Hi, university labs keep asking us for a robot to put their own experiments on, and I'd like you to design it: a cylindrical mobile research robot for hard, level indoor floors, about 25 a year. Labs rebuild the upper half every few terms, so they must be able to bolt on something else, and to reach the batteries and electronics with the robot standing. It should carry 90 kg at 0.9 m/s or more. It has to set off in any direction without first swinging its lower body round, with the scanner, cameras and console facing the way it goes, and they must never need unwinding. Half a turn under full load may take 2.5 s.

Keep it within 600 mm across and 140 kg without payload, and low enough for a 2 m door. Electrics are 24 V, 240 W on average, six hours on a charge. It should notice obstacles in at least 20 directions all round, at ankle and at table height, and feel it when it runs against a wall. An emergency stop halts every motion but leaves the computers on. The labs' kit is fixed: a laser scanner 155 wide, 156 deep and 185 mm high, 4.5 kg, which needs a clear 180 degrees ahead; two computers of 270 x 160 x 100 mm; and cameras with 1/4-20 threads, namely a pair that can look round and down, and a panoramic one that sees from above 1.5 m.

Aim for a build cost of €25,000, without the scanner, computers and cameras. We have our own machine shop, printers and assembly benches, and the usual suppliers for castings, extrusions, mouldings, sheet metal, circuit boards and coatings.

The designer's answer:

## What 191 kg asks of the wheels

I expect about 101 kg with all sensors, so 191 kg with payload. At an assumed 2% rolling resistance that takes 191 × 9.81 × 0.02 = 37 N. Four wheels without springs may rock onto two, which then carry 191 × 9.81 / 2 = 937 N each. The energy is 240 W × 6 h = 1,440 Wh.

## Leaving sideways without turning the base

| Choice | Taken | What loses, and why |
|---|---|---|
| Drive | Four wheels, driven by one belt and steered by another | Two driven wheels and castors are cheaper, but must turn the body first. Four independent modules need eight motors, not four. |
| Turning the top | The steering belt turns it 1:1 | Its own motor adds a fifth drive and an alignment to control. |
| Drive power | Three 75 W gearmotors, 133 N | One gives 44 N, which only keeps it rolling. Two leave (89 − 37) / 191 = 0.3 m/s²; three leave 0.5. |
| Energy | Four 12.8 V, 35 Ah lithium iron phosphate blocks on end | Laid with 195 mm outward from radius 72, a block reaches 267, through the skin at 262.5. Lead-acid blocks are cheaper and put 27 kg more at the bottom, but hold 1,440 Wh and, emptied this fast, give only about 85% of it, or some 5 h. |
| Body | Rolled sheet doors | A €20,000 mould adds €800 to each of the first year's robots. |

Six hours on a charge decide the energy, and the price aim decides the last row.

## A wheel that steers without scrubbing

Each 100 mm wheel stands 25 mm beside its steering axis, and a 16:32 bevel pair drives it. When the carrier turns while the drive belt stands still, the wheel turns half as far: 50 mm × ½ = 25 mm per radian, exactly the arc that it has to roll.

The drive ratio is 5 × 32/20 × 2 = 16. With 0.231 N m per motor and 60% efficiency, three motors give 0.231 × 0.6 × 3 × 16 = 6.7 N m, or 133 N at the floor. At twice that, with two wheels gripping, the 4 mm key in the wheel hub sees 6.65 N m / 6 mm / (1.5 × 18 mm²) = 41 MPa. The shorter one in the steel crown sees 123 MPa.

The wheel's load lies 8 mm outside the near axle bearing: 937 N × 8 mm in a 12 mm C45 axle is about 44 MPa, against some 100 that it bears turning, even at a sharp shoulder. That 6001 bearing carries 937 × 50/42 = 1,115 N, about half its usual static rating.

All wheel loads go through turned housings into the 10 mm deck. The bottom plate hangs from it and carries the batteries, bay walls and lower doors. Under its rim are eight glides, each at most 28 mm from a frame post. If one takes the whole 1,874 N, the 8 mm plate sees about 1,874 × 28 / (40 × 8² / 6) = 123 MPa, half of what it yields at.

## Turning a loaded top for ever

The steering ratio is 57 × 48/25 = 109, which gives 15.2 N m. Taking the top (about 40 kg) and the payload as discs, the inertia is about 3.9 kg m², so 160 degrees/s takes 0.7 s to reach. The controller limits the peak to 20 N m: 20 / 0.0382 m = 524 N in the belt, against 600 N for the ten teeth in mesh. A bridge with a bearing holds the far end of the motor's shaft.

The wheels' contacts can come within 132 − 25 = 107 mm of the centreline, so on that side the robot begins to tip at 191 × 9.81 × 0.107 = 200 N m. The glides then catch it. They are 4 mm off the floor, so no sill may be higher. Over a wheel it takes up to 132 × √2 + 25 = 212 mm, and over a glide 220 mm, or 191 × 9.81 × 0.22 = 412 N m, and this is the column's worst steady load. Two 6208 bearings 118 mm apart then carry 3.5 kN each, about a fifth of their static rating. Beside its keyway the column sees about 85 MPa, under a third of what C45 yields at.

A slip ring under the hollow column passes power, data and the stop loop.

## A body that feels a wall

Eight lower and six upper doors carry 24 sonars per ring, one every 15°. The upper ones also carry 24 infrared sensors. Each skin floats on four springs over a hinged carrier: 4 × 0.7 N/mm × 4 mm = 11 N at rest. It moves 3 mm, and four switches trip after about 2 mm.

The lower skins stand out furthest. Pushed fully in they are at radius 259.5, still outside the skirt's screw heads at 259.2. A full-speed hit that is stopped in 3 mm means 1² / (2 × 0.003) = 167 m/s², which the scanner's and mast's mounts must bear; that is still to be worked out.

## Pieces for 25 robots a year

| Pieces | Material | Process, and what it asks |
|---|---|---|
| Plates, floor, roof | aluminium 6061-T6 | Laser-cut; holes worked from one face |
| Wheel carriers, laser blocks, motor bridge, mast clamp | 6061-T6 | Milled; related seats in one set-up |
| Housings, idlers, hubs, mast foot | 6061-T6 | Turned; plain steps and bores |
| Pulleys | 6061-T6 | Turned from toothed bar |
| Posts, uprights | 6061-T6 | Sawn bar with tapped ends |
| Column, axles, shafts, steering tubes | steel C45 | Turned; keyways and threads |
| Doors, carriers, waist band, rack | aluminium 5052-H32 | Laser-cut, then rolled or bent |
| Skirt | 5052-H32 | Spun over a mandrel |
| Bay walls, connector plates | phenolic laminate | Cut or milled; they insulate |
| Tyres | TPU | Moulded into twelve holes in the rim |
| Glides | PA6 | Turned; the screw's head lies 7 mm deep, out of reach of wear |
| Handles; door springs | S235; stainless 304 | Bent rod; coiled wire |
| Circuit boards | FR4 | Etched and reflowed |

Gearmotors, bevels, bearings, belts, slip ring, batteries, sensors and the pan-tilt unit are bought. The tilt axis holds about 0.55 kg some 40 mm out, or 0.2 N m against its 1.5 N m.

## Wires past wheels and belts

Leads run along the bay walls and cross through the central room, under the belts. Door cables follow the hinge axes, where they only twist. Both stop buttons and the lower doors' interlocks share one loop, which shuts down the bridges and drops the drive and steering relays. The computers are fed through the turret's fuse, outside this loop.

## Putting it together and opening it again

The bottom plate first gets its posts and glides. The deck is built with column and motors, then lowered onto posts and bay walls. Wheel carriers come up through the bottom plate. Their pulleys, the belts and the batteries follow, then the lower doors, turning plate, skirt and scanner, and last the enclosure, console and mast.

Batteries and boards are reached through the doors; one screw frees a battery's stop. Computers slide out to the left. With the skirt raised, the outer idlers can be adjusted from the side. Changing a belt means taking off the enclosure and the turning plate, which is the price of running both belts round the column.

## Check against the brief

| Target | Verdict |
|---|---|
| 600 mm across | Met: 525 mm |
| 2 m door | Met: 1,755 mm as set, and 1,854 mm with the mast drawn up until its tube only just fills the foot |
| Panoramic view above 1.5 m | Met: mirror at 1,714 mm |
| 140 kg | Estimated at 101 kg with everything fitted; specified as 97 kg without scanner, pan-tilt unit and mast. To be weighed |
| 90 kg payload | Not met yet: the controller must hold curves to 0.8 m/s², half of what tips it, and the emergency stop must bite less, as shown below. The roof still needs holes to bolt a load to. Axles, bearings and column carry a central load as worked above; side loads, offset loads, emergency stops and the catch on the glides are to be tested. Only 116 mm is free between roof and console, so a taller load needs the console off. Its stop buttons then go onto the console's two posts, with longer leads, which the model still lacks |
| 0.9 m/s | Met: 3,100/16 rpm × 0.314 m = 1.01 m/s |
| Any direction, no unwinding | Met: the base keeps its heading, while belt and slip ring let wheels and turret turn together without end |
| Half turn in 2.5 s | 180/160 + 0.7 = 1.8 s before friction, standing or below 0.29 m/s; to be tested. At full speed the limit in curves makes it 180/45 = 4 s, a miss. Slowing down first adds (1.01 − 0.29) / 0.8 = 0.9 s, or 2.7 s in all, so it must turn while it slows |
| 24 V, 240 W, 6 h | Met: 4 × 12.8 V × 35 Ah = 1,792 Wh, and 1,792/240 = 7.5 h on nominal capacity, so almost a fifth of it may stay unused or be lost with age. The charger must give 2 × 14.6 = 29.2 V |
| 20 directions, two heights | Met: 24, at 98 and 716 mm |
| Feels a wall | To be tested: the switches trip 1.3 mm before a wall can reach the skirt's screws, which rolled and spun sheet may use up; then the skirt must be made smaller |
| Stop leaves computers on | To be tested: the loop cuts every drive, but not the computers' supply |
| Scanner's 180° | To be tested: the opening's edges lie 4 mm behind its axis, which must be enough for half the beam's width, or the opening be widened |
| Computers and cameras | Met: trays and 1/4-20 screws; the pair pans ±159° and tilts 47° down |
| Other upper halves | Met but for the stop buttons' longer leads: twelve spare holes in the turning plate. Each stop button has its own plate, which one screw holds on a console post, and the post needs only an M6 hole |
| Access while standing | Met for batteries, boards and computers; the slip ring comes out downward, so for that the robot must be raised |
| €25,000 | Not costed; to be done before release. Brushed motors of one power and sheet without dies serve it, lithium blocks don't |

All these weak spots stay open, and the labs must be asked whether they can live with the first and last:
- No brake holds the robot on a slope, so it must keep to the level floors that it is meant for. Electric braking should stop it from full speed in about 0.4 m, an estimate still to be tested, above all with payload.
- With 90 kg on the roof and light batteries at the bottom the centre of mass is near 0.67 m, so it tips sideways at about 9.81 × 0.107 / 0.67 = 1.6 m/s², and along its way at about 1.9. Peak drive reaches 266/191 = 1.4, but a full-speed curve at 160 degrees/s would take 1.01 × 2.79 = 2.8. The controller must therefore hold speed times turning rate to 0.8 m/s²: 45 degrees/s at full speed, and 160 only below 0.29 m/s. It must hold starting and braking to 0.8 too, so both together make 1.1. Neither limit is in the model yet. An emergency stop has no such limit: braking that fades with speed and stops in 0.4 m begins at 1.01² / 0.4 = 2.6 m/s², which tips a loaded robot onto the glides. The braking resistor must therefore be raised above 2 ohms until this is below 1.6, which lengthens the stop to 1.01² / 1.6 = 0.64 m, and the pushes below in proportion.
- Empty, 101 × 9.81 × 0.107 / 1.12 = 95 N on the console lifts its wheels. The glides catch it after 4 / (205 − 107) = 0.041 rad, or 2.3 degrees, and straight to the side it then stands up to 101 × 9.81 × 0.19 / 1.12 = 168 N. Over a wheel it leans further first, and a harder push still overturns it. The catch is to be tested, empty and loaded; if it fails, the glides must stand further out.
- Skirt, waist and console feel no touch, and a full-speed crash can throw a door open, so the doors need a latch besides their magnets. Whoever is hit at full speed is pushed on for those 0.4 m, so the controller must slow it to 0.3 m/s (not modelled yet) as soon as a sonar that looks the way it goes sees something within 1 m. At 0.8 m/s² this takes (1.01² − 0.3²) / 1.6 = 0.58 m, and leaves a push of 0.12 m at most. Whoever steps in nearer than that is still hit faster, at worst at full speed, and pushed up to 0.4 m. Tests must still show that 0.3 m/s is harmless, and what a faster hit does; if it hurts, the speed near people must come down.
- Shielded bearings are the only seals, so it must stay dry.

Release waits for the changes named above, the costing, and the tests of the glides, of emergency stops with payload and of hits at slow and full speed.

design.py (build123d, millimetres) builds the pieces and their assembly, and ends with product, the parts list, where each made piece names the folder of its shop programs. Its other words: bodies: what moves as one, the first standing still; joins: how the copies of a body hold; joints: a tree, each at 0 in the pose drawn; stops: copies that meet at the end of a range; couples: gears, screws, belts and cables; rolls: how it runs on the floor; springs: their two ends; cables: drawn only; order: each copy with the way it comes from, and how far; show: about six seconds of the product at work; along: threaded on before the wire is fixed; carries: the load of its use; yearly: how many are made in a year; spec: the ratings, loads, sizes and flows of such a product; drives: what moves each axis; tools: tool points with their payload. Part 1 of 4:

FILE: design.py
"""Cylindrical research robot with a four-wheel synchronous drive.

The base keeps its heading. One belt drives all four wheels, a second one steers them and turns the
turret (waist, enclosure, console, cameras) with them. The front is -y.
"""

import math
from collections import defaultdict, namedtuple
from contextlib import contextmanager

from build123d import *


UP, DOWN, LEFT, RIGHT, FRONT, BACK = (0, 0, 1), (0, 0, -1), (-1, 0, 0), (1, 0, 0), (0, -1, 0), (0, 1, 0)
ON_Z = (Align.CENTER, Align.CENTER, Align.MIN)
UNDER_Z = (Align.CENTER, Align.CENTER, Align.MAX)

# A turned piece: where it starts along z, then (diameter, up to z) for each step outside and inside.
Turned = namedtuple("Turned", "start outside inside", defaults=[()])
# Like holes in one face. kind: clear, sunk or tap (size is the screw's), drill, flat, ream or bore.
Holes = namedtuple("Holes", "what kind size points way depth blind pitch", defaults=[False, None])
# A keyway in a shaft, on its +x side, with the height of its key; floor and hub are the bottoms of the shaft's and the hub's keyway, from the axis.
Keyway = namedtuple("Keyway", "w h length z floor hub")
# An opening in a rolled sheet: a circle of diameter d, swept from angle a0 to a1 and from height z0 to z1.
Opening = namedtuple("Opening", "a0 a1 z0 z1 d")


def polar(r, degrees):
    return r * math.cos(math.radians(degrees)), r * math.sin(math.radians(degrees))


def swung(point, degrees):
    c, s = polar(1, degrees)
    return point[0] * c - point[1] * s, point[0] * s + point[1] * c


def circle_of(r, count, first=0, about=(0, 0)):
    return [(about[0] + x, about[1] + y) for x, y in (polar(r, first + 360 / count * k) for k in range(count))]


def grid(xs, ys):
    return [(x, y) for x in xs for y in ys]


def both(v, about=0):
    return about - v, about + v


def quartered(*points):
    return [swung(p, 90 * k) for k in range(4) for p in points]


def shifted(points, by):
    return [(x + by[0], y + by[1]) for x, y in points]


def around(centres, points):
    return [p for centre in centres for p in shifted(points, centre)]


def level(points, z):
    return [(x, y, z) for x, y in points]


def arc_angle(length, r):
    return math.degrees(length / r)


# ---------------------------------------------------------------- standards
PITCH = {3: 0.5, 4: 0.7, 5: 0.8, 6: 1.0}  # ISO metric coarse
CLEARANCE = {3: 3.4, 4: 4.5, 5: 5.5, 6: 6.6}  # ISO 273, medium
CLINCH = {4: (5.4, 7.9), 5: (6.4, 8.7)}  # a clinch nut's hole and body
SINK = 2.24  # head of an ISO 10642 screw, in diameters
DRILL_POINT = 140
TAP_RUN_OUT = 2.5  # pitches drilled past a blind thread
EDGE = 0.5  # lead-in chamfer
K6, SLIP, PILOT, SPIGOT, KNURL = 0.01, -0.02, -0.03, -0.1, 0.08  # on the shaft: bearing seat, keyed hub, close and free spigot, pressed knurl or ridge
# Of a bearing's rings, the one that turns against the load is pressed and the other slides; the second bearing of a pair floats.
N7, H7, G6, END_FLOAT = -0.015, 0.01, -0.01, 0.2  # tight and sliding housing, sliding shaft, room behind the floating ring
BEARINGS = {"6800": (10, 19, 5), "6801": (12, 21, 5), "6001": (12, 28, 8), "6902": (15, 28, 7),
            "6005": (25, 47, 12), "6906": (30, 47, 9), "6208": (40, 80, 18)}  # bore, outside, width
TRIPOD_D, TRIPOD_PITCH = 6.35, 1.27  # 1/4-20 UNC camera thread
D_SUB_SCREWS, D_SUB_CUT = 25, (20, 11)  # DE-9 panel cut-out

# ---------------------------------------------------------------- levels above the floor
GROUND_GAP = 25
BOTTOM_T, DECK_T, TURN_T, FLOOR_T, ROOF_T, SHELF_T, TOP_T = 8, 10, 10, 6, 6, 6, 5
DECK_Z, TURN_Z = 231, 305
FLOOR_Z, ROOF_Z, SHELF_Z, TOP_Z = 390, 932, 1054, 1118
BOTTOM_TOP, DECK_TOP, TURN_TOP = GROUND_GAP + BOTTOM_T, DECK_Z + DECK_T, TURN_Z + TURN_T
FLOOR_TOP, ROOF_TOP, SHELF_TOP, CONSOLE_TOP = FLOOR_Z + FLOOR_T, ROOF_Z + ROOF_T, SHELF_Z + SHELF_T, TOP_Z + TOP_T
BASE_R, ENCLOSURE_R, TURN_R, ROOF_R = 262.5, 245, 241.5, 243
BASE_HEADING = 28  # of the base's battery bays against the turret

# ---------------------------------------------------------------- doors
SKIN_T, SEAM = 2, 5
SENSOR_PITCH, SONAR_HOLE, INFRARED_WINDOW = 15, 35, (12, 28)
SONAR_D, SONAR_T, RETAINER_T, RETAINER_H, RETAINER_EYE, RETAINER_GAP = 43, 4.1, 1, 48, 20, 5
CARRIER_DEPTH, CARRIER_T, KNUCKLE_FLAT, KNUCKLE_LONG, KNUCKLE_CURL = 11, 1.5, 2, 30, 290
PIN_D, PIN_LONG, PIN_GRIP, KNUCKLE_BORE, HINGE_WASHER_T = 5, 30, 6, 5.2, 1
HINGE_EDGE, LATCH_EDGE, POST_OFF_SEAM = 15, 9, 17  # along the rim from the seam
RIM_DEPTH, SWING_NOTCH = 6.5, (14, 29)  # plates end under the skin and are notched for its edge
POST_W, MAGNET_D, MAGNET_T, MAGNET_SUNK = 15, 10, 5, 3
STRIKER_D, STRIKER_T, STRIKER_SHANK = 11, 1.5, 5
SLEEVE_D, SWITCH_HOLE, STANDOFF_D, STANDOFF_LONG = 5, 6, 4.2, 6
SPRING_WIRE, SPRING_OUTER, SPRING_COILS, SPRING_FREE = 0.6, 8, 4, 13
SPRING_FITTED = CARRIER_DEPTH - SKIN_T
LEVER_GAP = 1.2  # between a touch switch's lever and the skin at rest
SLEEVE_LONG = SPRING_FITTED + CARRIER_T + 0.05
DOOR_BOARD, DOOR_BOARD_HOLES, BOARD_T, BOARD_CORNER = (56, 80), 72, 1.6, 2
DOOR_PLUGS = {"switch": (33, -33), "sonar": (-16, -24.5), "infrared": (16, 24.5), "bus": (-5.7, 5.7), "interlock": 0}  # down each long edge
SENSOR_STEM, SWITCH_STEM = 5, 6  # their terminals
FINGER_W, FINGER_OFF_SEAM, FINGER_REACH = 24, 42, 16  # a notch under each door's latch edge lets a finger up behind the skin
REED, REED_OFF_POST, REED_RISE = (6, 19, 5), 13, 8  # outside each base door's carrier, in the field before the catch magnet's pole


class Door(namedtuple("Door", "name count first r low high stands_on hangs_under sonar_z infrared_z "
                              "stud guide switch corner_z board_z windows finger opens")):
    """One ring of doors. A door is drawn about the robot's axis with its middle on +x, its hinge at the
    end toward +y. stud, guide and switch are angles to each side of the middle."""

    half = property(lambda d: 180 / d.count)
    middles = property(lambda d: [d.first + 2 * d.half * k for k in range(d.count)])
    skin_half = property(lambda d: d.half - arc_angle(SEAM / 2, d.r))
    sensors = property(lambda d: [SENSOR_PITCH * (k + 0.5) - d.half for k in range(round(2 * d.half / SENSOR_PITCH))])
    rows = property(lambda d: [z for z in (d.sonar_z, d.infrared_z) if z])
    sonar_r = property(lambda d: math.sqrt((d.r - SKIN_T) ** 2 - (SONAR_D / 2) ** 2))
    retainer_r = property(lambda d: d.sonar_r - SONAR_T)
    retainer_half = property(lambda d: d.sensors[-1] + arc_angle(SONAR_D / 2 - 3, d.retainer_r))
    carrier_r = property(lambda d: d.r - CARRIER_DEPTH)
    inner_r = property(lambda d: d.carrier_r - CARRIER_T)
    carrier_z = property(lambda d: (d.stands_on + HINGE_WASHER_T, d.hangs_under - 2))
    carrier_ends = property(lambda d: (arc_angle(LATCH_EDGE, d.carrier_r) - d.half, d.half - arc_angle(HINGE_EDGE, d.carrier_r)))
    pin = property(lambda d: swung((d.inner_r - KNUCKLE_BORE / 2, KNUCKLE_FLAT), d.carrier_ends[1]))
    pins = property(lambda d: [swung(d.pin, a) for a in d.middles])
    striker_r = property(lambda d: math.sqrt(d.inner_r**2 - (STRIKER_D / 2) ** 2))
    post_r = property(lambda d: d.striker_r - STRIKER_T - (MAGNET_T - MAGNET_SUNK) - POST_W / 2)
    latch_z = property(lambda d: (d.stands_on + d.hangs_under) / 2)
    post_angle = property(lambda d: arc_angle(POST_OFF_SEAM, d.post_r) - d.half)
    posts = property(lambda d: [polar(d.post_r, a + d.post_angle) for a in d.middles])
    finger_angle = property(lambda d: arc_angle(FINGER_OFF_SEAM, d.r) - d.half)
    reed_angle = property(lambda d: d.post_angle + arc_angle(REED_OFF_POST, d.inner_r))
    post_long = property(lambda d: d.hangs_under - d.stands_on)
    travel = property(lambda d: d.retainer_r - RETAINER_T - d.carrier_r)


BASE_DOOR = Door("Base", 8, 0, BASE_R, GROUND_GAP, 273, BOTTOM_TOP, DECK_Z, sonar_z=98, infrared_z=None,
                 stud=7.5, guide=10, switch=14, corner_z=(52, 212), board_z=170,
                 windows=[Opening(a, a, 152, 176, 38) for a in both(10.5)], finger=16, opens=95.1)
UPPER_DOOR = Door("Upper", 6, 0, ENCLOSURE_R, FLOOR_Z, 930, FLOOR_TOP, ROOF_Z, sonar_z=716, infrared_z=463,
                  stud=15, guide=17, switch=21.5, corner_z=(416, 910), board_z=590,
                  windows=[Opening(*sorted((8 * s, 20 * s)), *z, 24) for s in (-1, 1) for z in ((510, 670), (764, 872))], finger=9, opens=95.4)
DOORS = BASE_DOOR, UPPER_DOOR


def round_opening(a, z, d):
    return Opening(a, a, z, z, d)


def skin_openings(door):
    w, h = INFRARED_WINDOW
    return ([round_opening(a, door.sonar_z, SONAR_HOLE) for a in door.sensors]
            + [Opening(a, a, *both((h - w) / 2, door.infrared_z), w) for a in door.sensors if door.infrared_z]
            + [round_opening(a, z, 3) for a, z in grid(both(door.guide), door.corner_z) + grid(both(door.stud), door.rows)])


def retainer_openings(door):
    return ([round_opening(a, 0, RETAINER_EYE) for a in door.sensors]
            + [Opening(*both(arc_angle(1.5, door.retainer_r), a), 0, 0, CLEARANCE[3]) for a in both(door.stud)])


def carrier_openings(door):
    drift = arc_angle(door.travel * math.tan(math.radians(door.guide)), door.carrier_r)  # of a sleeve, as the skin is pushed in
    notch = Opening(*both(arc_angle(FINGER_W / 2 - 4, door.carrier_r), door.finger_angle), door.low - 4, door.low + FINGER_REACH - 4, 8)
    return ([Opening(*sorted((s * door.guide, s * (door.guide + drift))), z, z, SLEEVE_D + 0.3) for s in (-1, 1) for z in door.corner_z]
            + [round_opening(a, z, SWITCH_HOLE) for a, z in grid(both(door.switch), door.corner_z)]
            + [round_opening(0, z, STANDOFF_D) for z in both(DOOR_BOARD_HOLES / 2, door.board_z)]
            + [Opening(door.sensors[0], door.sensors[-1], z, z, 16) for z in door.rows] + door.windows
            + [notch] * (door.finger > SPRING_FITTED))


# ---------------------------------------------------------------- wheel module
# The wheel is offset by half its radius and the bevels are 1:2, so it rolls round its steering axis without scrubbing.
MODULE = (132, 132)
WHEEL_D, TYRE_W, TYRE_CROWN, RIM_D = 100, 20, 2, 86
BEVEL_MODULE, BEVEL_FACE, PINION_TEETH, CROWN_TEETH, BEVEL_BACKLASH = 1.25, 7, 16, 32, 0.12
AXLE_Z = WHEEL_D / 2
OFFSET = AXLE_Z * PINION_TEETH / CROWN_TEETH
WHEEL_IN, WHEEL_OUT = both(TYRE_W / 2, OFFSET)
CROWN_FACE, CROWN_BACK, NEAR_BEARING, FAR_BEARING = -8, -21, 13, -29  # along the axle from the steering axis
SPACER_AT = NEAR_BEARING + BEARINGS["6001"][2]
NEAR_SHOULDER = SPACER_AT + END_FLOAT / 2
HUB_BOSS_D, HUB_END, TYRE_PEGS, TYRE_PEG, TYRE_PEG_Z = 26, 51, 12, (6, 3), 29
PINION_BACK, PINION_PIN_Z, CARRIER_TOP, TUBE_FLANGE_TOP, LOWER_BEARING_Z, TUBE_TOP = 81, 76, 102, 108, 140, 272
# Under the housing a key reaches the four screws of the tube's flange, so a carrier drops out with its wheel.
UPPER_BEARING_Z = DECK_TOP - BEARINGS["6005"][2]
TOP_BEARING_Z = TUBE_TOP - BEARINGS["6800"][2]
CARRIER_W, CARRIER_FRONT, CARRIER_CORNER, CARRIER_BOSS_D, CARRIER_BOSS_END = 52, 14, 6, 36, 23
CAP_H, CAP_BACK, CAP_SPIGOT, GEAR_ROOM_D, TUBE_SPIGOT_D = 50, -32, 2, 42, 23
CAP_SCREWS, TUBE_SCREWS = grid(both(19), both(20)), grid(both(8), both(20))
HOUSING_D, HOUSING_FLANGE_Z, HOUSING_SCREWS = 56, 223, circle_of(34, 4, 45)
ADJUSTER_TOP, ADJUSTER_HUB_D, ADJUSTER_R, ADJUSTER_SWING, PULLEY_WEB_TOP = 262, 36, 28, 8, 257
END_WASHER_T, SLOT_WASHER_D, SLOT_WASHER_T = 1.5, 10, 1
PULLEY_RECESS_D = 2 * ADJUSTER_R + SLOT_WASHER_D + 1

# ---------------------------------------------------------------- T5 belts and pulleys
BELT_PITCH, BELT_BACK, PITCH_LINE = 5, 1, 0.425
MOTOR_TEETH, DRIVE_TEETH, STEER_MOTOR_TEETH, STEER_TEETH = 20, 32, 25, 48
# Bar is toothed with a standard hob and then topped to T5 diameters, which leaves grooves 3.2 wide and 2 deep
HOB_MODULE, FLANK_ANGLE = 1.5, 25
HOBBING = {MOTOR_TEETH: (34, 0.7), STEER_MOTOR_TEETH: (42, 0.7), DRIVE_TEETH: (53, 0.6), STEER_TEETH: (78, 0.3)}  # the bar, and how far the grooves are widened
STEER_Z, DRIVE_Z = (247, 274), (278, 296)  # the pulleys' faces; the belts are 2 narrower
IDLER_D, IDLER_FLANGE_D, IDLER_FLANGE_T, IDLER_HEX, IDLER_THROW, IDLER_WASHER_T = 40, 47, 1.5, 19, 2, 1.6
IDLER_HEX_H = 8  # the least that an open spanner takes
MOTOR = (96, 190)
MODULES, MOTORS = quartered(MODULE), quartered(MOTOR)
STEER_IDLERS = [(66, 145), (-66, 7.5), (66, 7.5)]  # they give a path of 1800 mm
DRIVE_IDLERS = [(0, 120)] + quartered((48, 120))[1:]  # 1580 mm
MOTOR_PILOT_D, MOTOR_SCREWS, MOTOR_SHAFT_D, MOTOR_FLAT = 28, circle_of(20, 4, 45), 12, 5
DRIVE_HEAD, STEER_HEAD, MOTOR_LONG, MOTOR_TERMINAL_X = (5, 30), (57, 42), 88, 19  # gearheads: ratio, length
TOWER_FLANGE_TOP, TOWER_TOP = 245, 275
# A bridge on two pillars carries the far end of the steering motor's shaft; its own bearing centres it before the screws are drawn tight.
BRIDGE_Z, BRIDGE_T, BRIDGE_BOSS_D, BRIDGE_END_D, BRIDGE_PILLARS, PILLAR_D = 276, 10, 40, 16, [(-35, -11), (35, 11)], 14


def hob_shift(teeth):
    return (HOBBING[teeth][0] / HOB_MODULE - teeth - 2) / 2


def tip_d(teeth):
    return teeth * BELT_PITCH / math.pi - 2 * PITCH_LINE


WHEEL_HUB = Turned(WHEEL_IN, [(RIM_D, WHEEL_OUT), (HUB_BOSS_D, HUB_END)], [(76, OFFSET), (12, HUB_END)])
AXLE = Turned(FAR_BEARING, [(12 + K6, CROWN_FACE), (16, NEAR_BEARING), (12 + K6, SPACER_AT), (12 + SLIP, HUB_END - EDGE)])
AXLE_SPACER = Turned(SPACER_AT, [(17, OFFSET)], [(12.1, OFFSET)])
STEERING_TUBE = Turned(PINION_BACK, [(TUBE_SPIGOT_D + PILOT, CARRIER_TOP), (54, TUBE_FLANGE_TOP), (34, LOWER_BEARING_Z), (30 + K6, LOWER_BEARING_Z + 9),
                                     (28, UPPER_BEARING_Z), (25 + K6, DECK_TOP), (25 + SLIP, TUBE_TOP)],
                       [(19 + H7, PINION_BACK + 5), (14, TOP_BEARING_Z - END_FLOAT), (19 + H7, TUBE_TOP)])
DRIVE_SHAFT = Turned(65, [(8 + SLIP, PINION_BACK), (10 + K6, PINION_BACK + 5), (12, TOP_BEARING_Z), (10 + K6, TUBE_TOP), (10 + SLIP, DRIVE_Z[1] - EDGE)])
MODULE_HOUSING = Turned(LOWER_BEARING_Z - 1, [(HOUSING_D, HOUSING_FLANGE_Z), (80, DECK_Z), (HOUSING_D + SPIGOT, DECK_TOP)],
                        [(47 + H7, LOWER_BEARING_Z + 9), (42, UPPER_BEARING_Z - END_FLOAT), (47 + H7, DECK_TOP)])
ADJUSTER = Turned(DECK_TOP, [(32, DECK_TOP + 1), (78, STEER_Z[0]), (ADJUSTER_HUB_D + SPIGOT, ADJUSTER_TOP)], [(25, ADJUSTER_TOP)])
STEERING_PULLEY = Turned(STEER_Z[0], [(tip_d(STEER_TEETH), STEER_Z[1])], [(ADJUSTER_HUB_D, PULLEY_WEB_TOP), (PULLEY_RECESS_D, STEER_Z[1])])
DRIVE_PULLEY = Turned(TUBE_TOP, [(12.6, TUBE_TOP + 1), (22, DRIVE_Z[0]), (tip_d(DRIVE_TEETH), DRIVE_Z[1])], [(10, DRIVE_Z[1])])
DRIVE_MOTOR_PULLEY = Turned(TOWER_TOP, [(14.6, TOWER_TOP + 1), (22, DRIVE_Z[0]), (tip_d(MOTOR_TEETH), DRIVE_Z[1])], [(MOTOR_SHAFT_D, DRIVE_Z[1])])
STEER_MOTOR_PULLEY = Turned(DECK_TOP + 2, [(24, STEER_Z[0]), (tip_d(STEER_MOTOR_TEETH), STEER_Z[1])], [(MOTOR_SHAFT_D, STEER_Z[1])])
MOTOR_TOWER = Turned(DECK_TOP - 4, [(MOTOR_PILOT_D + SPIGOT, DECK_TOP), (50, TOWER_FLANGE_TOP), (28, TOWER_TOP)], [(16, TOWER_TOP - 5), (21 + N7, TOWER_TOP)])


def idler_roller(faces):
    low, high = faces[0] - IDLER_FLANGE_T, faces[1] + IDLER_FLANGE_T
    _, seat, wide = BEARINGS["6902"]
    return Turned(low, [(IDLER_FLANGE_D, faces[0]), (IDLER_D, faces[1]), (IDLER_FLANGE_D, high)], [(seat + N7, low + wide), (24, high - wide), (seat + N7, high)])


def idler_journal(collar, long):
    """On a stud that stands hexagon down on z = 0."""
    return Turned(collar - 1, [(18.5, collar), (15 + G6, collar + long + END_FLOAT)])


# A drive idler's stud stands on its hexagon. A steering idler runs just above the deck, on a spacer, so its stud goes in hexagon up.
STEER_ROLLER, DRIVE_ROLLER = idler_roller(STEER_Z), idler_roller(DRIVE_Z)
STEER_JOURNAL = idler_journal(IDLER_HEX_H + 1, STEER_ROLLER.outside[-1][1] - DECK_TOP)
DRIVE_JOURNAL = idler_journal(DRIVE_ROLLER.start - DECK_TOP, DRIVE_ROLLER.outside[-1][1] - DRIVE_ROLLER.start)

# Keys to DIN 6885; the adjuster's is the low form
CROWN_KEY, WHEEL_KEY = Keyway(4, 4, 10, -14.5, 3.5, 7.8), Keyway(4, 4, 22, 37.5, 3.5, 7.8)
PULLEY_KEY, ADJUSTER_KEY = Keyway(3, 3, 14, 286, 3.2, 6.4), Keyway(8, 5, 16, 251.5, 9.4, 14.5)
COLUMN_KEY, MOTOR_KEY = Keyway(12, 8, 50, 270, 15, 23.3), Keyway(4, 4, 20, 260, 3.5, 7.8)

# ---------------------------------------------------------------- column
COLUMN_BEARING_Z = 105, DECK_TOP - BEARINGS["6208"][2]
E8 = -0.07  # on 40 mm, where the pulley and the flange slide over the key
COLUMN_BORE, COLUMN_SCREW_Z, COLUMN_NUT_T, COLUMN_NUT_Z = 20, 91, 9, 299
COLUMN_HOUSING_D, COLUMN_HOUSING_FLANGE_Z, COLUMN_HOUSING_SCREWS = 92, 219, circle_of(54, 6, 30)
TURN_SPIGOT_D, TURN_SCREWS = 80, circle_of(60, 8, 22.5)
COLUMN = Turned(86, [(36, COLUMN_BEARING_Z[0] - COLUMN_NUT_T), (40 + SLIP, COLUMN_BEARING_Z[0]), (40 + K6, COLUMN_BEARING_Z[0] + 18),
                     (48, COLUMN_BEARING_Z[1]), (40 + K6, DECK_TOP), (40 + E8, 310)], [(COLUMN_BORE, 310)])
COLUMN_THREADS = (COLUMN_BEARING_Z[0] - COLUMN_NUT_T, COLUMN_BEARING_Z[0]), (COLUMN_NUT_Z, COLUMN.outside[-1][1])
COLUMN_HOUSING = Turned(COLUMN_BEARING_Z[0], [(COLUMN_HOUSING_D, COLUMN_HOUSING_FLANGE_Z), (124, DECK_Z), (COLUMN_HOUSING_D + SPIGOT, DECK_TOP)],
                        [(80 + H7, COLUMN_BEARING_Z[0] + 18 + END_FLOAT), (72, COLUMN_BEARING_Z[1]), (80 + H7, DECK_TOP)])
COLUMN_PULLEY = Turned(DECK_TOP, [(52, STEER_Z[0]), (tip_d(STEER_TEETH), STEER_Z[1])], [(40, STEER_Z[1])])
COLUMN_FLANGE = Turned(STEER_Z[1], [(76, TURN_Z - 10), (140, TURN_Z), (TURN_SPIGOT_D + SPIGOT, TURN_Z + 4)], [(40, COLUMN_NUT_Z), (70, TURN_Z + 4)])
# The slip ring hangs in the column by its rotor. Its stator floats in an opening of the bottom plate, through which it comes out,
# and is only kept from turning by its torque arm in a notch.
SLIP_RING_D, SLIP_RING_Z, SLIP_RING_PLAY, TORQUE_ARM = 50, (27, 79), 2, (38, 8, 4)  # arm: reach, width, thickness

# ---------------------------------------------------------------- battery bays and base electrics
BATTERY, BATTERY_R = (155, 130, 195), 72  # a U1 block standing on end, its lid outward; the bay takes one 2 mm larger each way
GRIP_RECESS, GRIP_BAR = (18, 48, 96), (4, 12)  # the handle that is sunk into its lid
# A contact post is screwed into each of its M6 inserts, and two ridges are glued on between them. The ridges are higher than the posts
# and lie unevenly, so a connector that is turned round lands on them with its clips 3 mm short of the posts.
TERMINAL_Y, TERMINAL_Z, TERMINAL_D, TERMINAL_H, TERMINAL_THREAD = 42, (25, 170), 6, 7, 8
RIDGE, RIDGE_Z = (14, 9, 5), (48, 106)  # length, height, thickness
SOCKET_D, SOCKET_Z, CONNECTOR_W, CONNECTOR_T = 10, (1, 8.5), 24, 10  # the clips lie in blind holes, so no live metal is bare
CONNECTOR_EYE, CONNECTOR_TAB_W, FUSE_HOLDER, FUSE_Z, LEAD_GROOVE = (14, 56), 34, (40, 14), 140, (5, 6)
FUSED_LEAD_Z = FUSE_Z - (FUSE_HOLDER[0] - FUSE_HOLDER[1]) / 2
WALL_Y, WALL_T, WALL_R, WALL_TABS, WALL_TAB, WALL_SLOT = 66.5, 3, (80, 210), (92, 196), (18, 4), (20.6, 3.2)
WALL_BOARD, WALL_BOARD_AT, WALL_BOARD_GAP = (100, 100), (154, 166), 5
WALL_BOARD_HOLES = grid(both(WALL_BOARD[0] / 2 - 4), both(WALL_BOARD[1] / 2 - 4))
# Keyed power sockets stand upright at a board's outer end, just inside the door; signal plugs lie along its lower edge.
SOCKET_X, PLUG_Y = -38, -46.5
POWER_SOCKETS = {"steering": (SOCKET_X, 38), "charger": (SOCKET_X, 30), "pair A": (SOCKET_X, 21), "pair B": (SOCKET_X, 11), "breaker": (SOCKET_X, -2),
                 "turret": (SOCKET_X, -17), "drive": (SOCKET_X, -33), "resistor": (-18, -43)}
CONTROLLER_SUPPLY, MOTOR_SOCKETS = (SOCKET_X, 27), grid((-44, -36, -28), [0])
SOCKET_PEGS = {2: grid(both(6.2), [-3.2]), 4: grid(both(8), [-3.2])}  # of a Mega-Fit socket, by its poles
CONTROLLER_PLUGS = {"bus out": -32, "bus in": -19, "index": -6, "encoder": 7, "logic": 20}
POWER_PLUGS = {"stop": -2, "doors": 9, "steering logic": 21, "drive logic": 32}
WHEEL_OPENING_D, DECK_WINDOW, DECK_WINDOW_R = 124, (64, 108), 200
BATTERY_STOP, BATTERY_STOP_SLOT = (18, 36, 6), 4  # the slot lets it follow a block 1 mm shorter to 3 mm longer
BATTERY_STOP_AT = (BATTERY_R + BATTERY[0] + BATTERY_STOP[0] / 2, 0)
BATTERY_STOP_SCREW = (BATTERY_STOP_AT[0] + 1, 0)
BATTERY_PIN_AT = (BATTERY_R - 3, 0)
# Glides under the bottom plate catch the robot when it tips. Each stands beside a frame post, with its screw's head out of reach of wear.
GLIDES, GLIDE_GAP, GLIDE_SEAT = grid([205], both(80)), 4, GROUND_GAP - 8
GLIDE = Turned(GLIDE_GAP, [(26, GROUND_GAP)], [(11, GLIDE_SEAT), (CLEARANCE[5], GROUND_GAP)])
RESISTOR, RESISTOR_FOOT_T, RESISTOR_AT, RESISTOR_WAY = (48, 65, 24), 3.5, (-130, -30), (-115, -82)  # on the deck, which cools it
RESISTOR_SCREWS = grid(both(18.5), both(17.5))
PANEL_T, PANEL_X, PANEL_RISE, PANEL_H, BREAKER_DEEP, CHARGER_DEEP = 1.5, (165, 190, 208), 30, 104, 26, 14
PANEL_SCREWS = shifted(WALL_BOARD_HOLES[2:], (WALL_BOARD_AT[0], 0))
PANEL_HOLES, PANEL_BUSH = {"Main breaker": (176, 18), "Charging socket": (176, -18)}, 8.2  # along the wall, below the middle
DOOR_BUS_Z, BATTERY_LEAD_Z, BUS_CLIPS_X, LEAD_CLIPS_X = (82, 86), (109, 222.5), (100, 160), (125, 180)

# ---------------------------------------------------------------- skirt and waist
SKIRT_T, SKIRT_Z, SKIRT_SHOULDER, SKIRT_LIP_R, SKIRT_BEND = 1.5, (275, 294, 321), 243, 237, 8
SKIRT_R = 257  # with its screws' heads it stays behind the skins' whole travel, so that they meet a wall first
SKIRT_SCREW_Z, SKIRT_POST_TOP = 284, 290
SKIRT_POST_R = math.sqrt((SKIRT_R - SKIRT_T) ** 2 - (POST_W / 2) ** 2) - POST_W / 2
WAIST_R, WAIST_T, WAIST_POST_W, WAIST_SCREW_Z = 234, 1.5, 20, 350
WAIST_POST_ANGLES = [-90 + 72 * k for k in (1, 2, 3, 4)]  # none stands in the laser's field
WAIST_POST_R = math.sqrt((WAIST_R - WAIST_T) ** 2 - (WAIST_POST_W / 2) ** 2) - WAIST_POST_W / 2
WAIST_POSTS = [polar(WAIST_POST_R, a) for a in WAIST_POST_ANGLES]
WAIST_Z, SCAN_SILL, SCAN_HALF = (TURN_TOP, FLOOR_Z - 1), 356, 52
INDEX_AT = swung(polar(WAIST_POST_R, 24), -90)
TURN_RIM_HOLES, TURN_SPARE_HOLES = circle_of(228, 8), grid([0], (-123, -155)) + [polar(185, a) for a in (120, 150)]  # for other superstructures
HANDLE_D, HANDLE_SPAN, HANDLE_H, HANDLE_BEND, HANDLE_R, HANDLE_ANGLES = 8, 100, 40, 14, 200, (18, 90, 162)
LASER, LASER_FRONT, LASER_AXIS_Y, LASER_FOOT_TOP, LASER_WINDOW_TOP, LASER_WINDOW_D = (155, 156, 185), -222, -148, 366, 440, 104
LASER_BLOCK, LASER_BLOCK_Y = (30, 90, 45), -154
LASER_BLOCK_X = (LASER[0] + LASER_BLOCK[0]) / 2
LASER_BOLTS, LASER_SCREWS, LASER_SCREW_Z = grid([5], both(36)), both(16), 24

# ---------------------------------------------------------------- inside the enclosure
# Each computer lies on a tray between the rack sides, and slides out on it between two uprights through the left door.
COMPUTER, COMPUTER_Z, COMPUTER_CORNER, COMPUTER_EAR, COMPUTER_FRONT_T, SOCKETS_SUNK = (270, 160, 100), (510, 660), 4, 18, 2, 3
COMPUTER_SCREWS = grid(both(60), both((COMPUTER[2] + COMPUTER_EAR) / 2, COMPUTER[2] / 2))
RACK_X, RACK_T, RACK_W, RACK_FLANGE, RACK_SCREW_X, RACK_SCREW_Y = 131, 2, 220, 24, 145, both(55)
RACK_WINDOWS = [(452, 130, 56)] + [(z + COMPUTER[2] / 2, COMPUTER[1] + 4, COMPUTER[2] + 3) for z in COMPUTER_Z]  # middle, width, height
TRAY_T, TRAY_W, TRAY_GUIDE, TRAY_FLANGE = 1.5, COMPUTER[1] + 1, (240, 14), (90, 34)  # guides and end flanges: length, height
TRAY_SCREWS = grid(both(30), [-25])
CONVERTER, CONVERTER_Z, CONVERTER_SCREWS = (160, 110, 40), 830, grid(both(65), both(40))
FAN_W, FAN_T, FAN_SCREWS, FANS = 80, 25, grid(both(35.75), both(35.75)), grid(both(50), [140])
FAN_SLOTS = [(-24, 44), (-12, 62), (0, 68), (12, 62), (24, 44)]

# ---------------------------------------------------------------- roof and console
CABLE_HOLE_D, DROP_AT = 20, (-10, -60)
SPEAKER, SPEAKER_AT, SPEAKER_FRONT_T = (110, 52, 90), (-117, -138), 22
RADIO, RADIO_AT = (120, 100, 30), (74, -50)
SPEAKER_SCREWS, RADIO_SCREWS = grid((-15, 35), [0]), grid(both(35), [0])
SPEAKER_WAY, RADIO_WAY = (SPEAKER_AT[0] + 10, SPEAKER_AT[1]), RADIO_AT  # cable holes under them
ANTENNAS, ANTENNA, ANTENNA_STALK = grid(both(207), [-62]), (28, 12, 103), 20
ROOF_PORT_AT, CONSOLE_PORT_AT, PORT_DEEP = (-24, -190), (142, -100), 9
SIDE_POSTS, SIDE_POST_D = grid(both(191), [25]), 16
STRUT_FOOT_X, STRUT_HEAD_X, STRUT_Y, STRUT_W, STRUT_T = 163, 127, -95, 26, 16
SHELF_R, CONSOLE_R, CONSOLE_BAND_T, CONSOLE_BAND_Z = 183, 205, 2, 1066
CONSOLE_SPACERS, CONSOLE_SPACER_D = grid(both(150), [45]) + grid(both(75), [-140]), 12
STOP_BUTTONS, KNOB_AT, CONSOLE_GROMMETS = grid(both(175), [-40]), (-73, 20), [(70, 20), (-118, -20)]
STOP_BUSH, KNOB_BUSH = 16.2, 10.2  # panel cut-outs
# Each stop button sits in its own plate, over a way for its nut. With the console off, one of the plate's screws holds it on a console post.
STOP_PLATE, STOP_SCREWS, STOP_WAY = (30, 62, TOP_T), grid([0], both(24)), 24
DISPLAY_AT, DISPLAY, DISPLAY_BODY = (-70, 95), (112, 60, 3), (92, 44, 14)
DISPLAY_SCREWS = grid(both(51), both(25))
PTU_BOX_AT, PTU_BOX, PTU_BOX_SCREWS = (-50, 20), (114, 83, 32), grid(both(40), [0])
PAN_AT, PTU_PLATE, PTU_SCREWS, PAN_Z, TILT_Z, BAR_Z = (0, -75), (107, 90, 7), grid(both(40), both(32)), 1180, 1228, 1257
BAR_X, BAR_W, BAR_T, BAR_SCREWS, STEREO_CAMERAS = (-115, 97), 40, 8, grid(both(14), [0]), grid(both(80), [0])

# ---------------------------------------------------------------- mast
MAST_AT, MAST_D, MAST_BORE, MAST_Z = (38, 110), 30, 26, (1024, 1357)
FOOT_SCREWS, FOOT_FLANGE_T, FOOT_KNOB_Z, COLLAR_SCREW_Z = circle_of(26, 3, 90), 5, 1173, 1362.5
SPIGOT_D, ROD_D, ROD_X, CLAMP_Z, HEAD_Z = 14, 12, 15, (1433, 1472), (1507, 1552)
CLAMP_X, CLAMP_W, HEAD_X, HEAD_W, HEAD_SLIT = (-13, 25), 22, (-17, 25), 28, 2
CLAMP_KNOB_Z, HEAD_SCREWS, PLATE_SCREWS = 1450, grid([-4], (1518, 1540)), grid((-11.5, 3.5), [7.5])
PLATE_X, PLATE_W, PLATE_T, OMNI_X = (-78, 12), 44, 6, -43
OMNI_Z = HEAD_Z[1] + PLATE_T
OMNI_BODY, OMNI_LENS, OMNI_TUBE, OMNI_CAP = (70, 39), (52, 67), (52, 68), (84, 23)  # diameter, height
FOOT_D, COLLAR_D = 42, 36
MAST_FOOT = Turned(CONSOLE_TOP, [(64, CONSOLE_TOP + FOOT_FLANGE_T), (FOOT_D, 1188)], [(MAST_D + 0.1, 1188)])
MAST_COLLAR = Turned(1346, [(COLLAR_D, 1368)], [(MAST_D + 0.1, MAST_Z[1]), (MAST_BORE, 1368)])
MAST_BAR = Turned(1290, [(MAST_BORE - 0.3, 1403), (SPIGOT_D - 0.05, CLAMP_Z[1])])
MAST_ROD = Turned(CLAMP_Z[0], [(ROD_D - 0.05, HEAD_Z[1] - 1)])


def port_screws(at):
    return shifted(grid(both(D_SUB_SCREWS / 2), [0]), at)


# ---------------------------------------------------------------- holes
def plate_holes(t, way, *rows):
    """Through holes of a plate, all worked from the face that looks along way."""
    return [Holes(what, kind, size, level(points, t if way == UP else 0), way, t, False, *pitch) for what, kind, size, points, *pitch in rows]


def end_threads(long, d, depth, at=((0, 0), (0, 0))):
    return [Holes("end thread", "tap", d, [(*at[0], 0)], DOWN, depth, True), Holes("end thread", "tap", d, [(*at[1], long)], UP, depth, True)]


IDLER_BOLTS = shifted(STEER_IDLERS + DRIVE_IDLERS, (IDLER_THROW, 0))
WALL_SLOTS = [(swung((x, s * (WALL_Y + WALL_T / 2)), 90 * k), 90 * k) for k in range(4) for s in (-1, 1) for x in WALL_TABS]
HANDLE_FEET = [swung((HANDLE_R, y), a) for a in HANDLE_ANGLES for y in both(HANDLE_SPAN / 2)]
RACK_SCREWS = grid(both(RACK_SCREW_X), RACK_SCREW_Y)

BOTTOM_HOLES = plate_holes(
    BOTTOM_T, DOWN, ("frame posts", "sunk", 6, BASE_DOOR.posts), ("hinge pins", "ream", PIN_D, BASE_DOOR.pins),
    ("battery pins", "ream", 6, quartered(BATTERY_PIN_AT)), ("battery stops and glides", "tap", 5, quartered(BATTERY_STOP_SCREW, *GLIDES)))
DECK_HOLES = plate_holes(
    DECK_T, DOWN, ("wheel modules", "bore", HOUSING_D, MODULES), ("column", "bore", COLUMN_HOUSING_D, [(0, 0)]),
    ("motor pilots", "bore", MOTOR_PILOT_D, MOTORS), ("frame posts", "clear", 6, BASE_DOOR.posts),
    ("hinge pins", "ream", PIN_D, BASE_DOOR.pins), ("module housings", "tap", 5, around(MODULES, HOUSING_SCREWS)),
    ("column housing, idlers and bridge", "tap", 6, COLUMN_HOUSING_SCREWS + IDLER_BOLTS + shifted(BRIDGE_PILLARS, MOTOR)),
    ("braking resistor", "tap", 4, shifted(RESISTOR_SCREWS, RESISTOR_AT)), ("its cable", "drill", 10, [RESISTOR_WAY]), ("motors", "clear", 4, around(MOTORS, MOTOR_SCREWS)),
    ("skirt posts", "sunk", 5, quartered((SKIRT_POST_R, 0))), ("index sensor", "tap", 12, [INDEX_AT], 1))
TURN_HOLES = plate_holes(  # only the first waist post's screw stands proud: it is the index mark
    TURN_T, DOWN, ("column spigot", "bore", TURN_SPIGOT_D, [(0, 0)]), ("column flange and index mark", "clear", 6, TURN_SCREWS + WAIST_POSTS[:1]),
    ("waist posts", "sunk", 6, WAIST_POSTS[1:]), ("handles", "sunk", 5, HANDLE_FEET),
    ("laser blocks", "tap", 6, [(s * (LASER_BLOCK_X + x), LASER_BLOCK_Y + y) for s in (-1, 1) for x, y in LASER_BOLTS]),
    ("spare, round the rim", "tap", 5, TURN_RIM_HOLES), ("spare", "clear", 6, TURN_SPARE_HOLES))
FLOOR_HOLES = plate_holes(
    FLOOR_T, DOWN, ("uprights", "sunk", 6, UPPER_DOOR.posts), ("hinge pins", "ream", PIN_D, UPPER_DOOR.pins),
    ("waist posts", "clear", 6, WAIST_POSTS), ("rack sides", "tap", 5, RACK_SCREWS))
ROOF_HOLES = plate_holes(
    ROOF_T, UP, ("uprights", "sunk", 6, UPPER_DOOR.posts), ("rack sides", "sunk", 5, RACK_SCREWS), ("hinge pins", "ream", PIN_D, UPPER_DOOR.pins),
    ("posts and struts", "clear", 6, SIDE_POSTS + grid(both(STRUT_FOOT_X), [STRUT_Y])),
    ("speaker and radio", "clear", 4, shifted(SPEAKER_SCREWS, SPEAKER_AT) + shifted(RADIO_SCREWS, RADIO_AT)),
    ("fans", "tap", 4, around(FANS, FAN_SCREWS)), ("antennas", "drill", PANEL_BUSH, ANTENNAS), ("joystick port", "tap", 3, port_screws(ROOF_PORT_AT)))
SHELF_HOLES = plate_holes(
    SHELF_T, UP, ("struts", "clear", 6, grid(both(STRUT_HEAD_X), [STRUT_Y])), ("spacers", "clear", 5, CONSOLE_SPACERS),
    ("pan-tilt controller", "clear", 4, shifted(PTU_BOX_SCREWS, PTU_BOX_AT)))
TOP_HOLES = plate_holes(
    TOP_T, UP, ("spacers and posts", "sunk", 5, CONSOLE_SPACERS + SIDE_POSTS), ("pan-tilt unit", "clear", 5, shifted(PTU_SCREWS, PAN_AT)),
    ("mast foot and stop plates", "tap", 5, shifted(FOOT_SCREWS, MAST_AT) + around(STOP_BUTTONS, STOP_SCREWS)), ("display and port", "tap", 3, shifted(DISPLAY_SCREWS, DISPLAY_AT) + port_screws(CONSOLE_PORT_AT)))
BAR_HOLES = plate_holes(BAR_T, UP, ("tilt bracket", "sunk", 5, BAR_SCREWS), ("cameras", "drill", 6.6, STEREO_CAMERAS))
PLATE_HOLES = plate_holes(PLATE_T, UP, ("mast head", "sunk", 4, PLATE_SCREWS), ("camera", "drill", 6.6, [(OMNI_X, 0)]))
STOP_PLATE_HOLES = plate_holes(TOP_T, UP, ("stop button", "drill", STOP_BUSH, [(0, 0)]), ("screws", "clear", 5, STOP_SCREWS))
WALL_HOLES = plate_holes(WALL_T, UP, ("board", "sunk", 3, shifted(WALL_BOARD_HOLES, WALL_BOARD_AT)))
CONNECTOR_HOLES = [Holes("clips", "flat", SOCKET_D, level(grid([TERMINAL_Y], TERMINAL_Z), 0), DOWN, SOCKET_Z[1], True),
                   Holes("finger eye", "drill", 18, [(*CONNECTOR_EYE, 0)], DOWN, CONNECTOR_T),
                   Holes("room for the fingertip", "flat", 26, [(*CONNECTOR_EYE, 0)], DOWN, 6, True)]

CARRIER_HOLES = [
    Holes("gear room and cap seat", "bore", GEAR_ROOM_D, [(CROWN_BACK, 0, AXLE_Z)], LEFT, 19, True),
    Holes("way for the bearing", "flat", 30, [(CROWN_BACK + 19, 0, AXLE_Z)], LEFT, NEAR_BEARING - CROWN_BACK - 19, True),
    Holes("bearing seat", "bore", 28 + H7, [(NEAR_BEARING, 0, AXLE_Z)], LEFT, NEAR_SHOULDER - NEAR_BEARING, True),
    Holes("axle", "drill", 24, [(NEAR_SHOULDER, 0, AXLE_Z)], LEFT, CARRIER_BOSS_END - NEAR_SHOULDER),
    Holes("cap screws", "tap", 4, [(CROWN_BACK, y, AXLE_Z - x) for x, y in CAP_SCREWS], LEFT, 11, True),
    Holes("steering tube", "bore", TUBE_SPIGOT_D, [(0, 0, CARRIER_TOP)], UP, 44),
    Holes("tube screws", "tap", 5, level(TUBE_SCREWS, CARRIER_TOP), UP, 12, True)]
CAP_HOLES = [
    Holes("bearing seat", "bore", 28 + H7, [(0, 0, CROWN_BACK + CAP_SPIGOT)], UP, CROWN_BACK + CAP_SPIGOT - FAR_BEARING, True),
    Holes("room for the inner ring", "flat", 24, [(0, 0, FAR_BEARING)], UP, 1, True),
    Holes("screws", "clear", 4, level(CAP_SCREWS, CROWN_BACK), UP, CROWN_BACK - CAP_BACK)]
PEG_HOLES = [Holes("tyre peg", "flat", TYRE_PEG[0], [(*polar(RIM_D / 2, a), TYRE_PEG_Z)], (*polar(1, a), 0), TYRE_PEG[1], True) for a in range(0, 360, 360 // TYRE_PEGS)]
HUB_HOLES = [Holes("lightening", "drill", 14, level(circle_of(24, 6, 30), WHEEL_OUT), UP, WHEEL_OUT - OFFSET)] + PEG_HOLES
AXLE_HOLES = [Holes("end screw", "tap", 4, [(0, 0, HUB_END - EDGE)], UP, 12, True)]
SHAFT_HOLES = [Holes("end screw", "tap", 4, [(0, 0, DRIVE_Z[1] - EDGE)], UP, 12, True), Holes("pinion pin", "ream", 3, [(4, 0, PINION_PIN_Z)], RIGHT, 8)]
TUBE_HOLES = [Holes("carrier screws", "clear", 5, level(TUBE_SCREWS, CARRIER_TOP), DOWN, TUBE_FLANGE_TOP - CARRIER_TOP)]
HOUSING_HOLES = [Holes("deck screws", "clear", 5, level(HOUSING_SCREWS, DECK_Z), UP, DECK_Z - HOUSING_FLANGE_Z)]
ADJUSTER_HOLES = [Holes("pulley screws", "tap", 5, level(circle_of(ADJUSTER_R, 3, 60), STEER_Z[0]), UP, STEER_Z[0] - DECK_TOP - 1)]
TOWER_HOLES = [Holes("motor screws", "clear", 4, level(MOTOR_SCREWS, DECK_TOP), DOWN, TOWER_FLANGE_TOP - DECK_TOP)]
BRIDGE_SEAT = BEARINGS["6001"][2] + END_FLOAT
BRIDGE_HOLES = [Holes("bearing seat", "bore", 28 + H7, [(0, 0, 0)], DOWN, BRIDGE_SEAT, True),
                Holes("room for the inner ring", "flat", 24, [(0, 0, BRIDGE_SEAT)], DOWN, BRIDGE_T - BRIDGE_SEAT),
                Holes("pillar screws", "clear", 6, level(BRIDGE_PILLARS, 0), DOWN, BRIDGE_T)]
COLUMN_HOLES = [Holes("slip ring screw", "tap", 5, [(18, 0, COLUMN_SCREW_Z)], RIGHT, 9)]
COLUMN_HOUSING_HOLES = [Holes("deck screws", "clear", 6, level(COLUMN_HOUSING_SCREWS, DECK_Z), UP, DECK_Z - COLUMN_HOUSING_FLANGE_Z)]
COLUMN_FLANGE_HOLES = [Holes("turning plate", "tap", 6, level(TURN_SCREWS, TURN_Z), UP, 10)]
FOOT_HOLES = [Holes("screws", "clear", 5, level(FOOT_SCREWS, CONSOLE_TOP), DOWN, FOOT_FLANGE_T), Holes("knob", "tap", 6, [(FOOT_D / 2, 0, FOOT_KNOB_Z)], RIGHT, 7)]
COLLAR_HOLES = [Holes("set screw", "tap", 5, [(0, COLLAR_D / 2, COLLAR_SCREW_Z)], BACK, 6)]
HANDLE_HOLES = [Holes("screws", "tap", 5, level(grid(both(HANDLE_SPAN / 2), [0]), 0), DOWN, 12, True)]
SKIRT_HOLES = [Holes("screws", "clear", 4, [(*polar(SKIRT_R, a), SKIRT_Z[2] - SKIRT_SCREW_Z)], (*polar(1, a), 0), SKIRT_T + 0.5) for a in (0, 90, 180, 270)]
SKIRT_POST_HOLES = [Holes("deck screw", "tap", 5, [(0, 0, 0)], DOWN, 12, True),
                    Holes("skirt screw", "tap", 4, [(POST_W / 2, 0, SKIRT_SCREW_Z - DECK_TOP)], RIGHT, 10, True)]
WAIST_POST_HOLES = end_threads(FLOOR_Z - TURN_TOP, 6, 16) + [Holes("band screw", "tap", 4, [(WAIST_POST_W / 2, 0, WAIST_SCREW_Z - TURN_TOP)], RIGHT, 9, True)]
STRUT_HOLES = end_threads(SHELF_Z - ROOF_TOP, 6, 16, ((STRUT_FOOT_X, 0), (STRUT_HEAD_X, 0)))
SIDE_POST = Turned(0, [(SIDE_POST_D, TOP_Z - ROOF_TOP)])
SIDE_POST_HOLES = end_threads(TOP_Z - ROOF_TOP, 6, 16)[:1] + end_threads(TOP_Z - ROOF_TOP, 5, 13)[1:]
CONSOLE_SPACER = Turned(0, [(CONSOLE_SPACER_D, TOP_Z - SHELF_TOP)])
CONSOLE_SPACER_HOLES = end_threads(TOP_Z - SHELF_TOP, 5, 13)
LASER_BLOCK_HOLES = [Holes("plate screws", "clear", 6, level(LASER_BOLTS, LASER_BLOCK[2]), UP, LASER_BLOCK[2]),
                     Holes("scanner screws", "clear", 6, [(LASER_BLOCK[0] / 2, y, LASER_SCREW_Z) for y in LASER_SCREWS], RIGHT, LASER_BLOCK[0])]
CLAMP_HOLES = [Holes("spigot", "ream", SPIGOT_D, [(0, 0, CLAMP_Z[1])], UP, CLAMP_Z[1] - CLAMP_Z[0]),
               Holes("rod", "ream", ROD_D, [(ROD_X, 0, CLAMP_Z[1])], UP, CLAMP_Z[1] - CLAMP_Z[0]),
               Holes("knob", "tap", 6, [(CLAMP_X[0], 0, CLAMP_KNOB_Z)], LEFT, 7), Holes("set screw", "tap", 5, [(ROD_X, CLAMP_W / 2, CLAMP_KNOB_Z)], BACK, 6)]
HEAD_HOLES = [Holes("rod", "ream", ROD_D, [(ROD_X, 0, HEAD_Z[1])], UP, HEAD_Z[1] - HEAD_Z[0]),
              Holes("camera plate", "tap", 4, level(PLATE_SCREWS, HEAD_Z[1]), UP, 8, True),
              Holes("clamp screws", "clear", 5, [(x, -HEAD_W / 2, z) for x, z in HEAD_SCREWS], FRONT, HEAD_W / 2),
              Holes("clamp screws", "tap", 5, [(x, HEAD_W / 2, z) for x, z in HEAD_SCREWS], BACK, HEAD_W / 2)]


def post_holes(door):
    return end_threads(door.post_long, 6, 16) + [Holes("magnet", "flat", MAGNET_D + 0.1, [(POST_W / 2, 0, door.post_long / 2)], RIGHT, MAGNET_SUNK, True)]


def striker_hole(door):
    return [Holes("striker", "ream", STRIKER_SHANK, [(*polar(door.carrier_r, door.post_angle), door.latch_z)], (*polar(1, door.post_angle), 0), CARRIER_T + 0.5)]


def set_screw_hole(teeth, faces):
    return [Holes("set screw", "tap", 4, [(-tip_d(teeth) / 2, 0, sum(faces) / 2)], LEFT, round(tip_d(teeth) / 2 - MOTOR_FLAT + EDGE))]


def idler_bolt_hole(journal):
    top = journal.outside[-1][1]
    return [Holes("eccentric bolt", "clear", 6, [(IDLER_THROW, 0, top)], UP, top)]


# ================================================================ features
def contour(start, steps):
    """(radius, z) along a row of steps; where a seat changes by hundredths only, a short taper leads in."""
    points = [(steps[0][0] / 2, start)]
    for (d, to), (following, _) in zip(steps, steps[1:]):
        slight = abs(following - d) < 0.2
        points += [(d / 2, to - EDGE * (slight and following > d)), (following / 2, to + EDGE * (slight and following < d))]
    return points + [(steps[-1][0] / 2, steps[-1][1])]


def half_section(turned):
    """The corners of a turned piece's half section, up the outside and down the inside, each outer one chamfered."""
    end = turned.outside[-1][1]
    corners = [Vector(p) for p in contour(turned.start, turned.outside) + contour(turned.start, turned.inside or [(0, end)])[::-1]]
    points = []
    for before, p, after in zip(corners[-1:] + corners, corners, corners[1:] + corners[:1]):
        a, b = p - before, after - p
        if p.X > 0 and a.normalized().cross(b.normalized()).Z > 0.9:
            shortest = min(a.length, b.length)
            c = EDGE if shortest >= 2 else 0.3 if shortest >= 1.2 else 0.2
            points += [p - a.normalized() * c, p + b.normalized() * c]
        else:
            points.append(p)
    return [(p.X, p.Y) for p in points]


def upright(points):
    with BuildSketch(Plane.XZ) as section:
        Polygon(*points, align=None)
    return section.sketch


def turn(turned):
    revolve(upright(half_section(turned)), Axis.Z)


def facing(point, way):
    return Plane(point, z_dir=way).location

def hole_profile(holes):
    """(radius, depth) down the wall of one hole."""
    r, depth = holes.size / 2, holes.depth
    if holes.kind == "clear":
        return [(CLEARANCE[holes.size] / 2, 0), (CLEARANCE[holes.size] / 2, depth)]
    if holes.kind == "sunk":
        head, shank = SINK * r, CLEARANCE[holes.size] / 2
        return [(head, 0), (shank, head - shank), (shank, depth)]
    if holes.kind == "bore":
        return [(r + EDGE, 0), (r, EDGE), (r, depth)]
    if holes.kind == "tap" and holes.blind:
        core, drilled = r - PITCH[holes.size] / 2, depth + TAP_RUN_OUT * PITCH[holes.size]
        return [(r, 0), (r, depth), (core, depth), (core, drilled), (0, drilled + core / math.tan(math.radians(DRILL_POINT / 2)))]
    return [(r, 0), (r, depth)]


def hole_tool(holes):
    wall = [(r, -depth) for r, depth in hole_profile(holes)]
    with BuildPart() as tool:
        revolve(upright([(0, 0), *wall] + [(0, wall[-1][1])] * (wall[-1][0] > 0)), Axis.Z)
    return tool.part


def drill(groups):
    for holes in groups:
        tool = hole_tool(holes)
        with Locations(*[facing(p, holes.way) for p in holes.points]):
            add(tool, mode=Mode.SUBTRACT)


def keyway_outline(key):
    with BuildSketch(Plane.YZ.offset(key.floor)) as outline:
        with Locations((0, key.z)):
            SlotOverall(key.length, key.w, rotation=90)
    return outline.sketch


def cut_keyway(key):
    extrude(keyway_outline(key), key.h, mode=Mode.SUBTRACT)


def broach(key):
    Box(key.hub, key.w, 2 * TURN_Z + 20, align=(Align.MIN, Align.CENTER, Align.CENTER), mode=Mode.SUBTRACT)


def involute(degrees):
    return math.tan(math.radians(degrees)) - math.radians(degrees)


def flank(pitch_r, r, pressure):
    """The angle, in radians, by which an involute flank at radius r lies behind the pitch point."""
    return involute(math.degrees(math.acos(min(1, pitch_r * math.cos(math.radians(pressure)) / r)))) - involute(pressure)


def belt_grooves(teeth, z):
    shift, widening, pitch_r = hob_shift(teeth), HOBBING[teeth][1], teeth * HOB_MODULE / 2
    root, tip = pitch_r + (shift - 1.25) * HOB_MODULE, tip_d(teeth) / 2 + PITCH_LINE
    gap = HOB_MODULE * (math.pi / 2 - 2 * shift * math.tan(math.radians(FLANK_ANGLE))) + widening
    side = [polar(r, math.degrees(gap / 2 / pitch_r + flank(pitch_r, r, FLANK_ANGLE))) for r in (root, (root + tip) / 2, tip)]
    other = [(x, -y) for x, y in side[::-1]]
    with BuildSketch() as groove:
        with BuildLine():
            ThreePointArc(*side)
            Polyline(side[-1], (tip + 1, 0), other[0])
            ThreePointArc(*other)
            Line(other[-1], side[0])
        make_face()
    with BuildSketch(Plane.XY.offset(z)) as grooves:
        with PolarLocations(0, teeth):
            add(groove.sketch)
    return grooves.sketch


def hob(teeth, faces):
    extrude(belt_grooves(teeth, faces[0]), faces[1] - faces[0], mode=Mode.SUBTRACT)


def wall_section(r, t, z0, z1, angle):
    with BuildSketch(Plane.XZ.rotated((0, 0, angle))) as section:
        with Locations((r - t / 2, (z0 + z1) / 2)):
            Rectangle(t, z1 - z0)
    return section.sketch


def roll(r, t, z0, z1, a0, a1, mode=Mode.ADD):
    revolve(wall_section(r, t, z0, z1, a0), Axis.Z, a1 - a0, mode=mode)


def radial(angle, r, z):
    """A place on a drum: z points outward, y up."""
    return Plane((*polar(r, angle), z), x_dir=(*polar(1, angle + 90), 0), z_dir=(*polar(1, angle), 0)).location


def opening_end(opening, angle, r):
    with BuildSketch(Plane(radial(angle, r + 1, (opening.z0 + opening.z1) / 2))) as end:
        if opening.z1 > opening.z0:
            SlotCenterToCenter(opening.z1 - opening.z0, opening.d, rotation=90)
        else:
            Circle(opening.d / 2)
    return end.sketch


def pierce(r, t, openings):
    for o in openings:
        if o.a1 > o.a0:
            roll(r + 1, t + 3, o.z0 - o.d / 2, o.z1 + o.d / 2, o.a0, o.a1, Mode.SUBTRACT)
        for angle in {o.a0, o.a1}:
            extrude(opening_end(o, angle, r), -(t + 3), mode=Mode.SUBTRACT)


def rounded_box(size, corner, at=(0, 0, 0), mode=Mode.ADD):
    extrude(rounded_outline(size, corner, at), size[2], mode=mode)


def rounded_outline(size, corner, at=(0, 0, 0)):
    with BuildSketch(Plane.XY.offset(at[2])) as outline:
        with Locations(at[:2]):
            RectangleRounded(size[0], size[1], corner)
    return outline.sketch


def span(ends, width, corner, z=0):
    return rounded_outline((ends[1] - ends[0], width), corner, (sum(ends) / 2, 0, z))


def rod(d, z0, z1, at=(0, 0), mode=Mode.ADD):
    with Locations((*at, z0)):
        Cylinder(d / 2, z1 - z0, align=ON_Z, mode=mode)


def block(x, y, z, mode=Mode.ADD):
    with Locations((x[0], y[0], z[0])):
        Box(x[1] - x[0], y[1] - y[0], z[1] - z[0], align=Align.MIN, mode=mode)


def turned_piece(turned, holes=()):
    with BuildPart() as piece:
        turn(turned)
        drill(holes)
    return piece.part


def plate(outline, t, holes):
    with BuildPart() as piece:
        extrude(outline, t)
        drill(holes)
    return piece.part
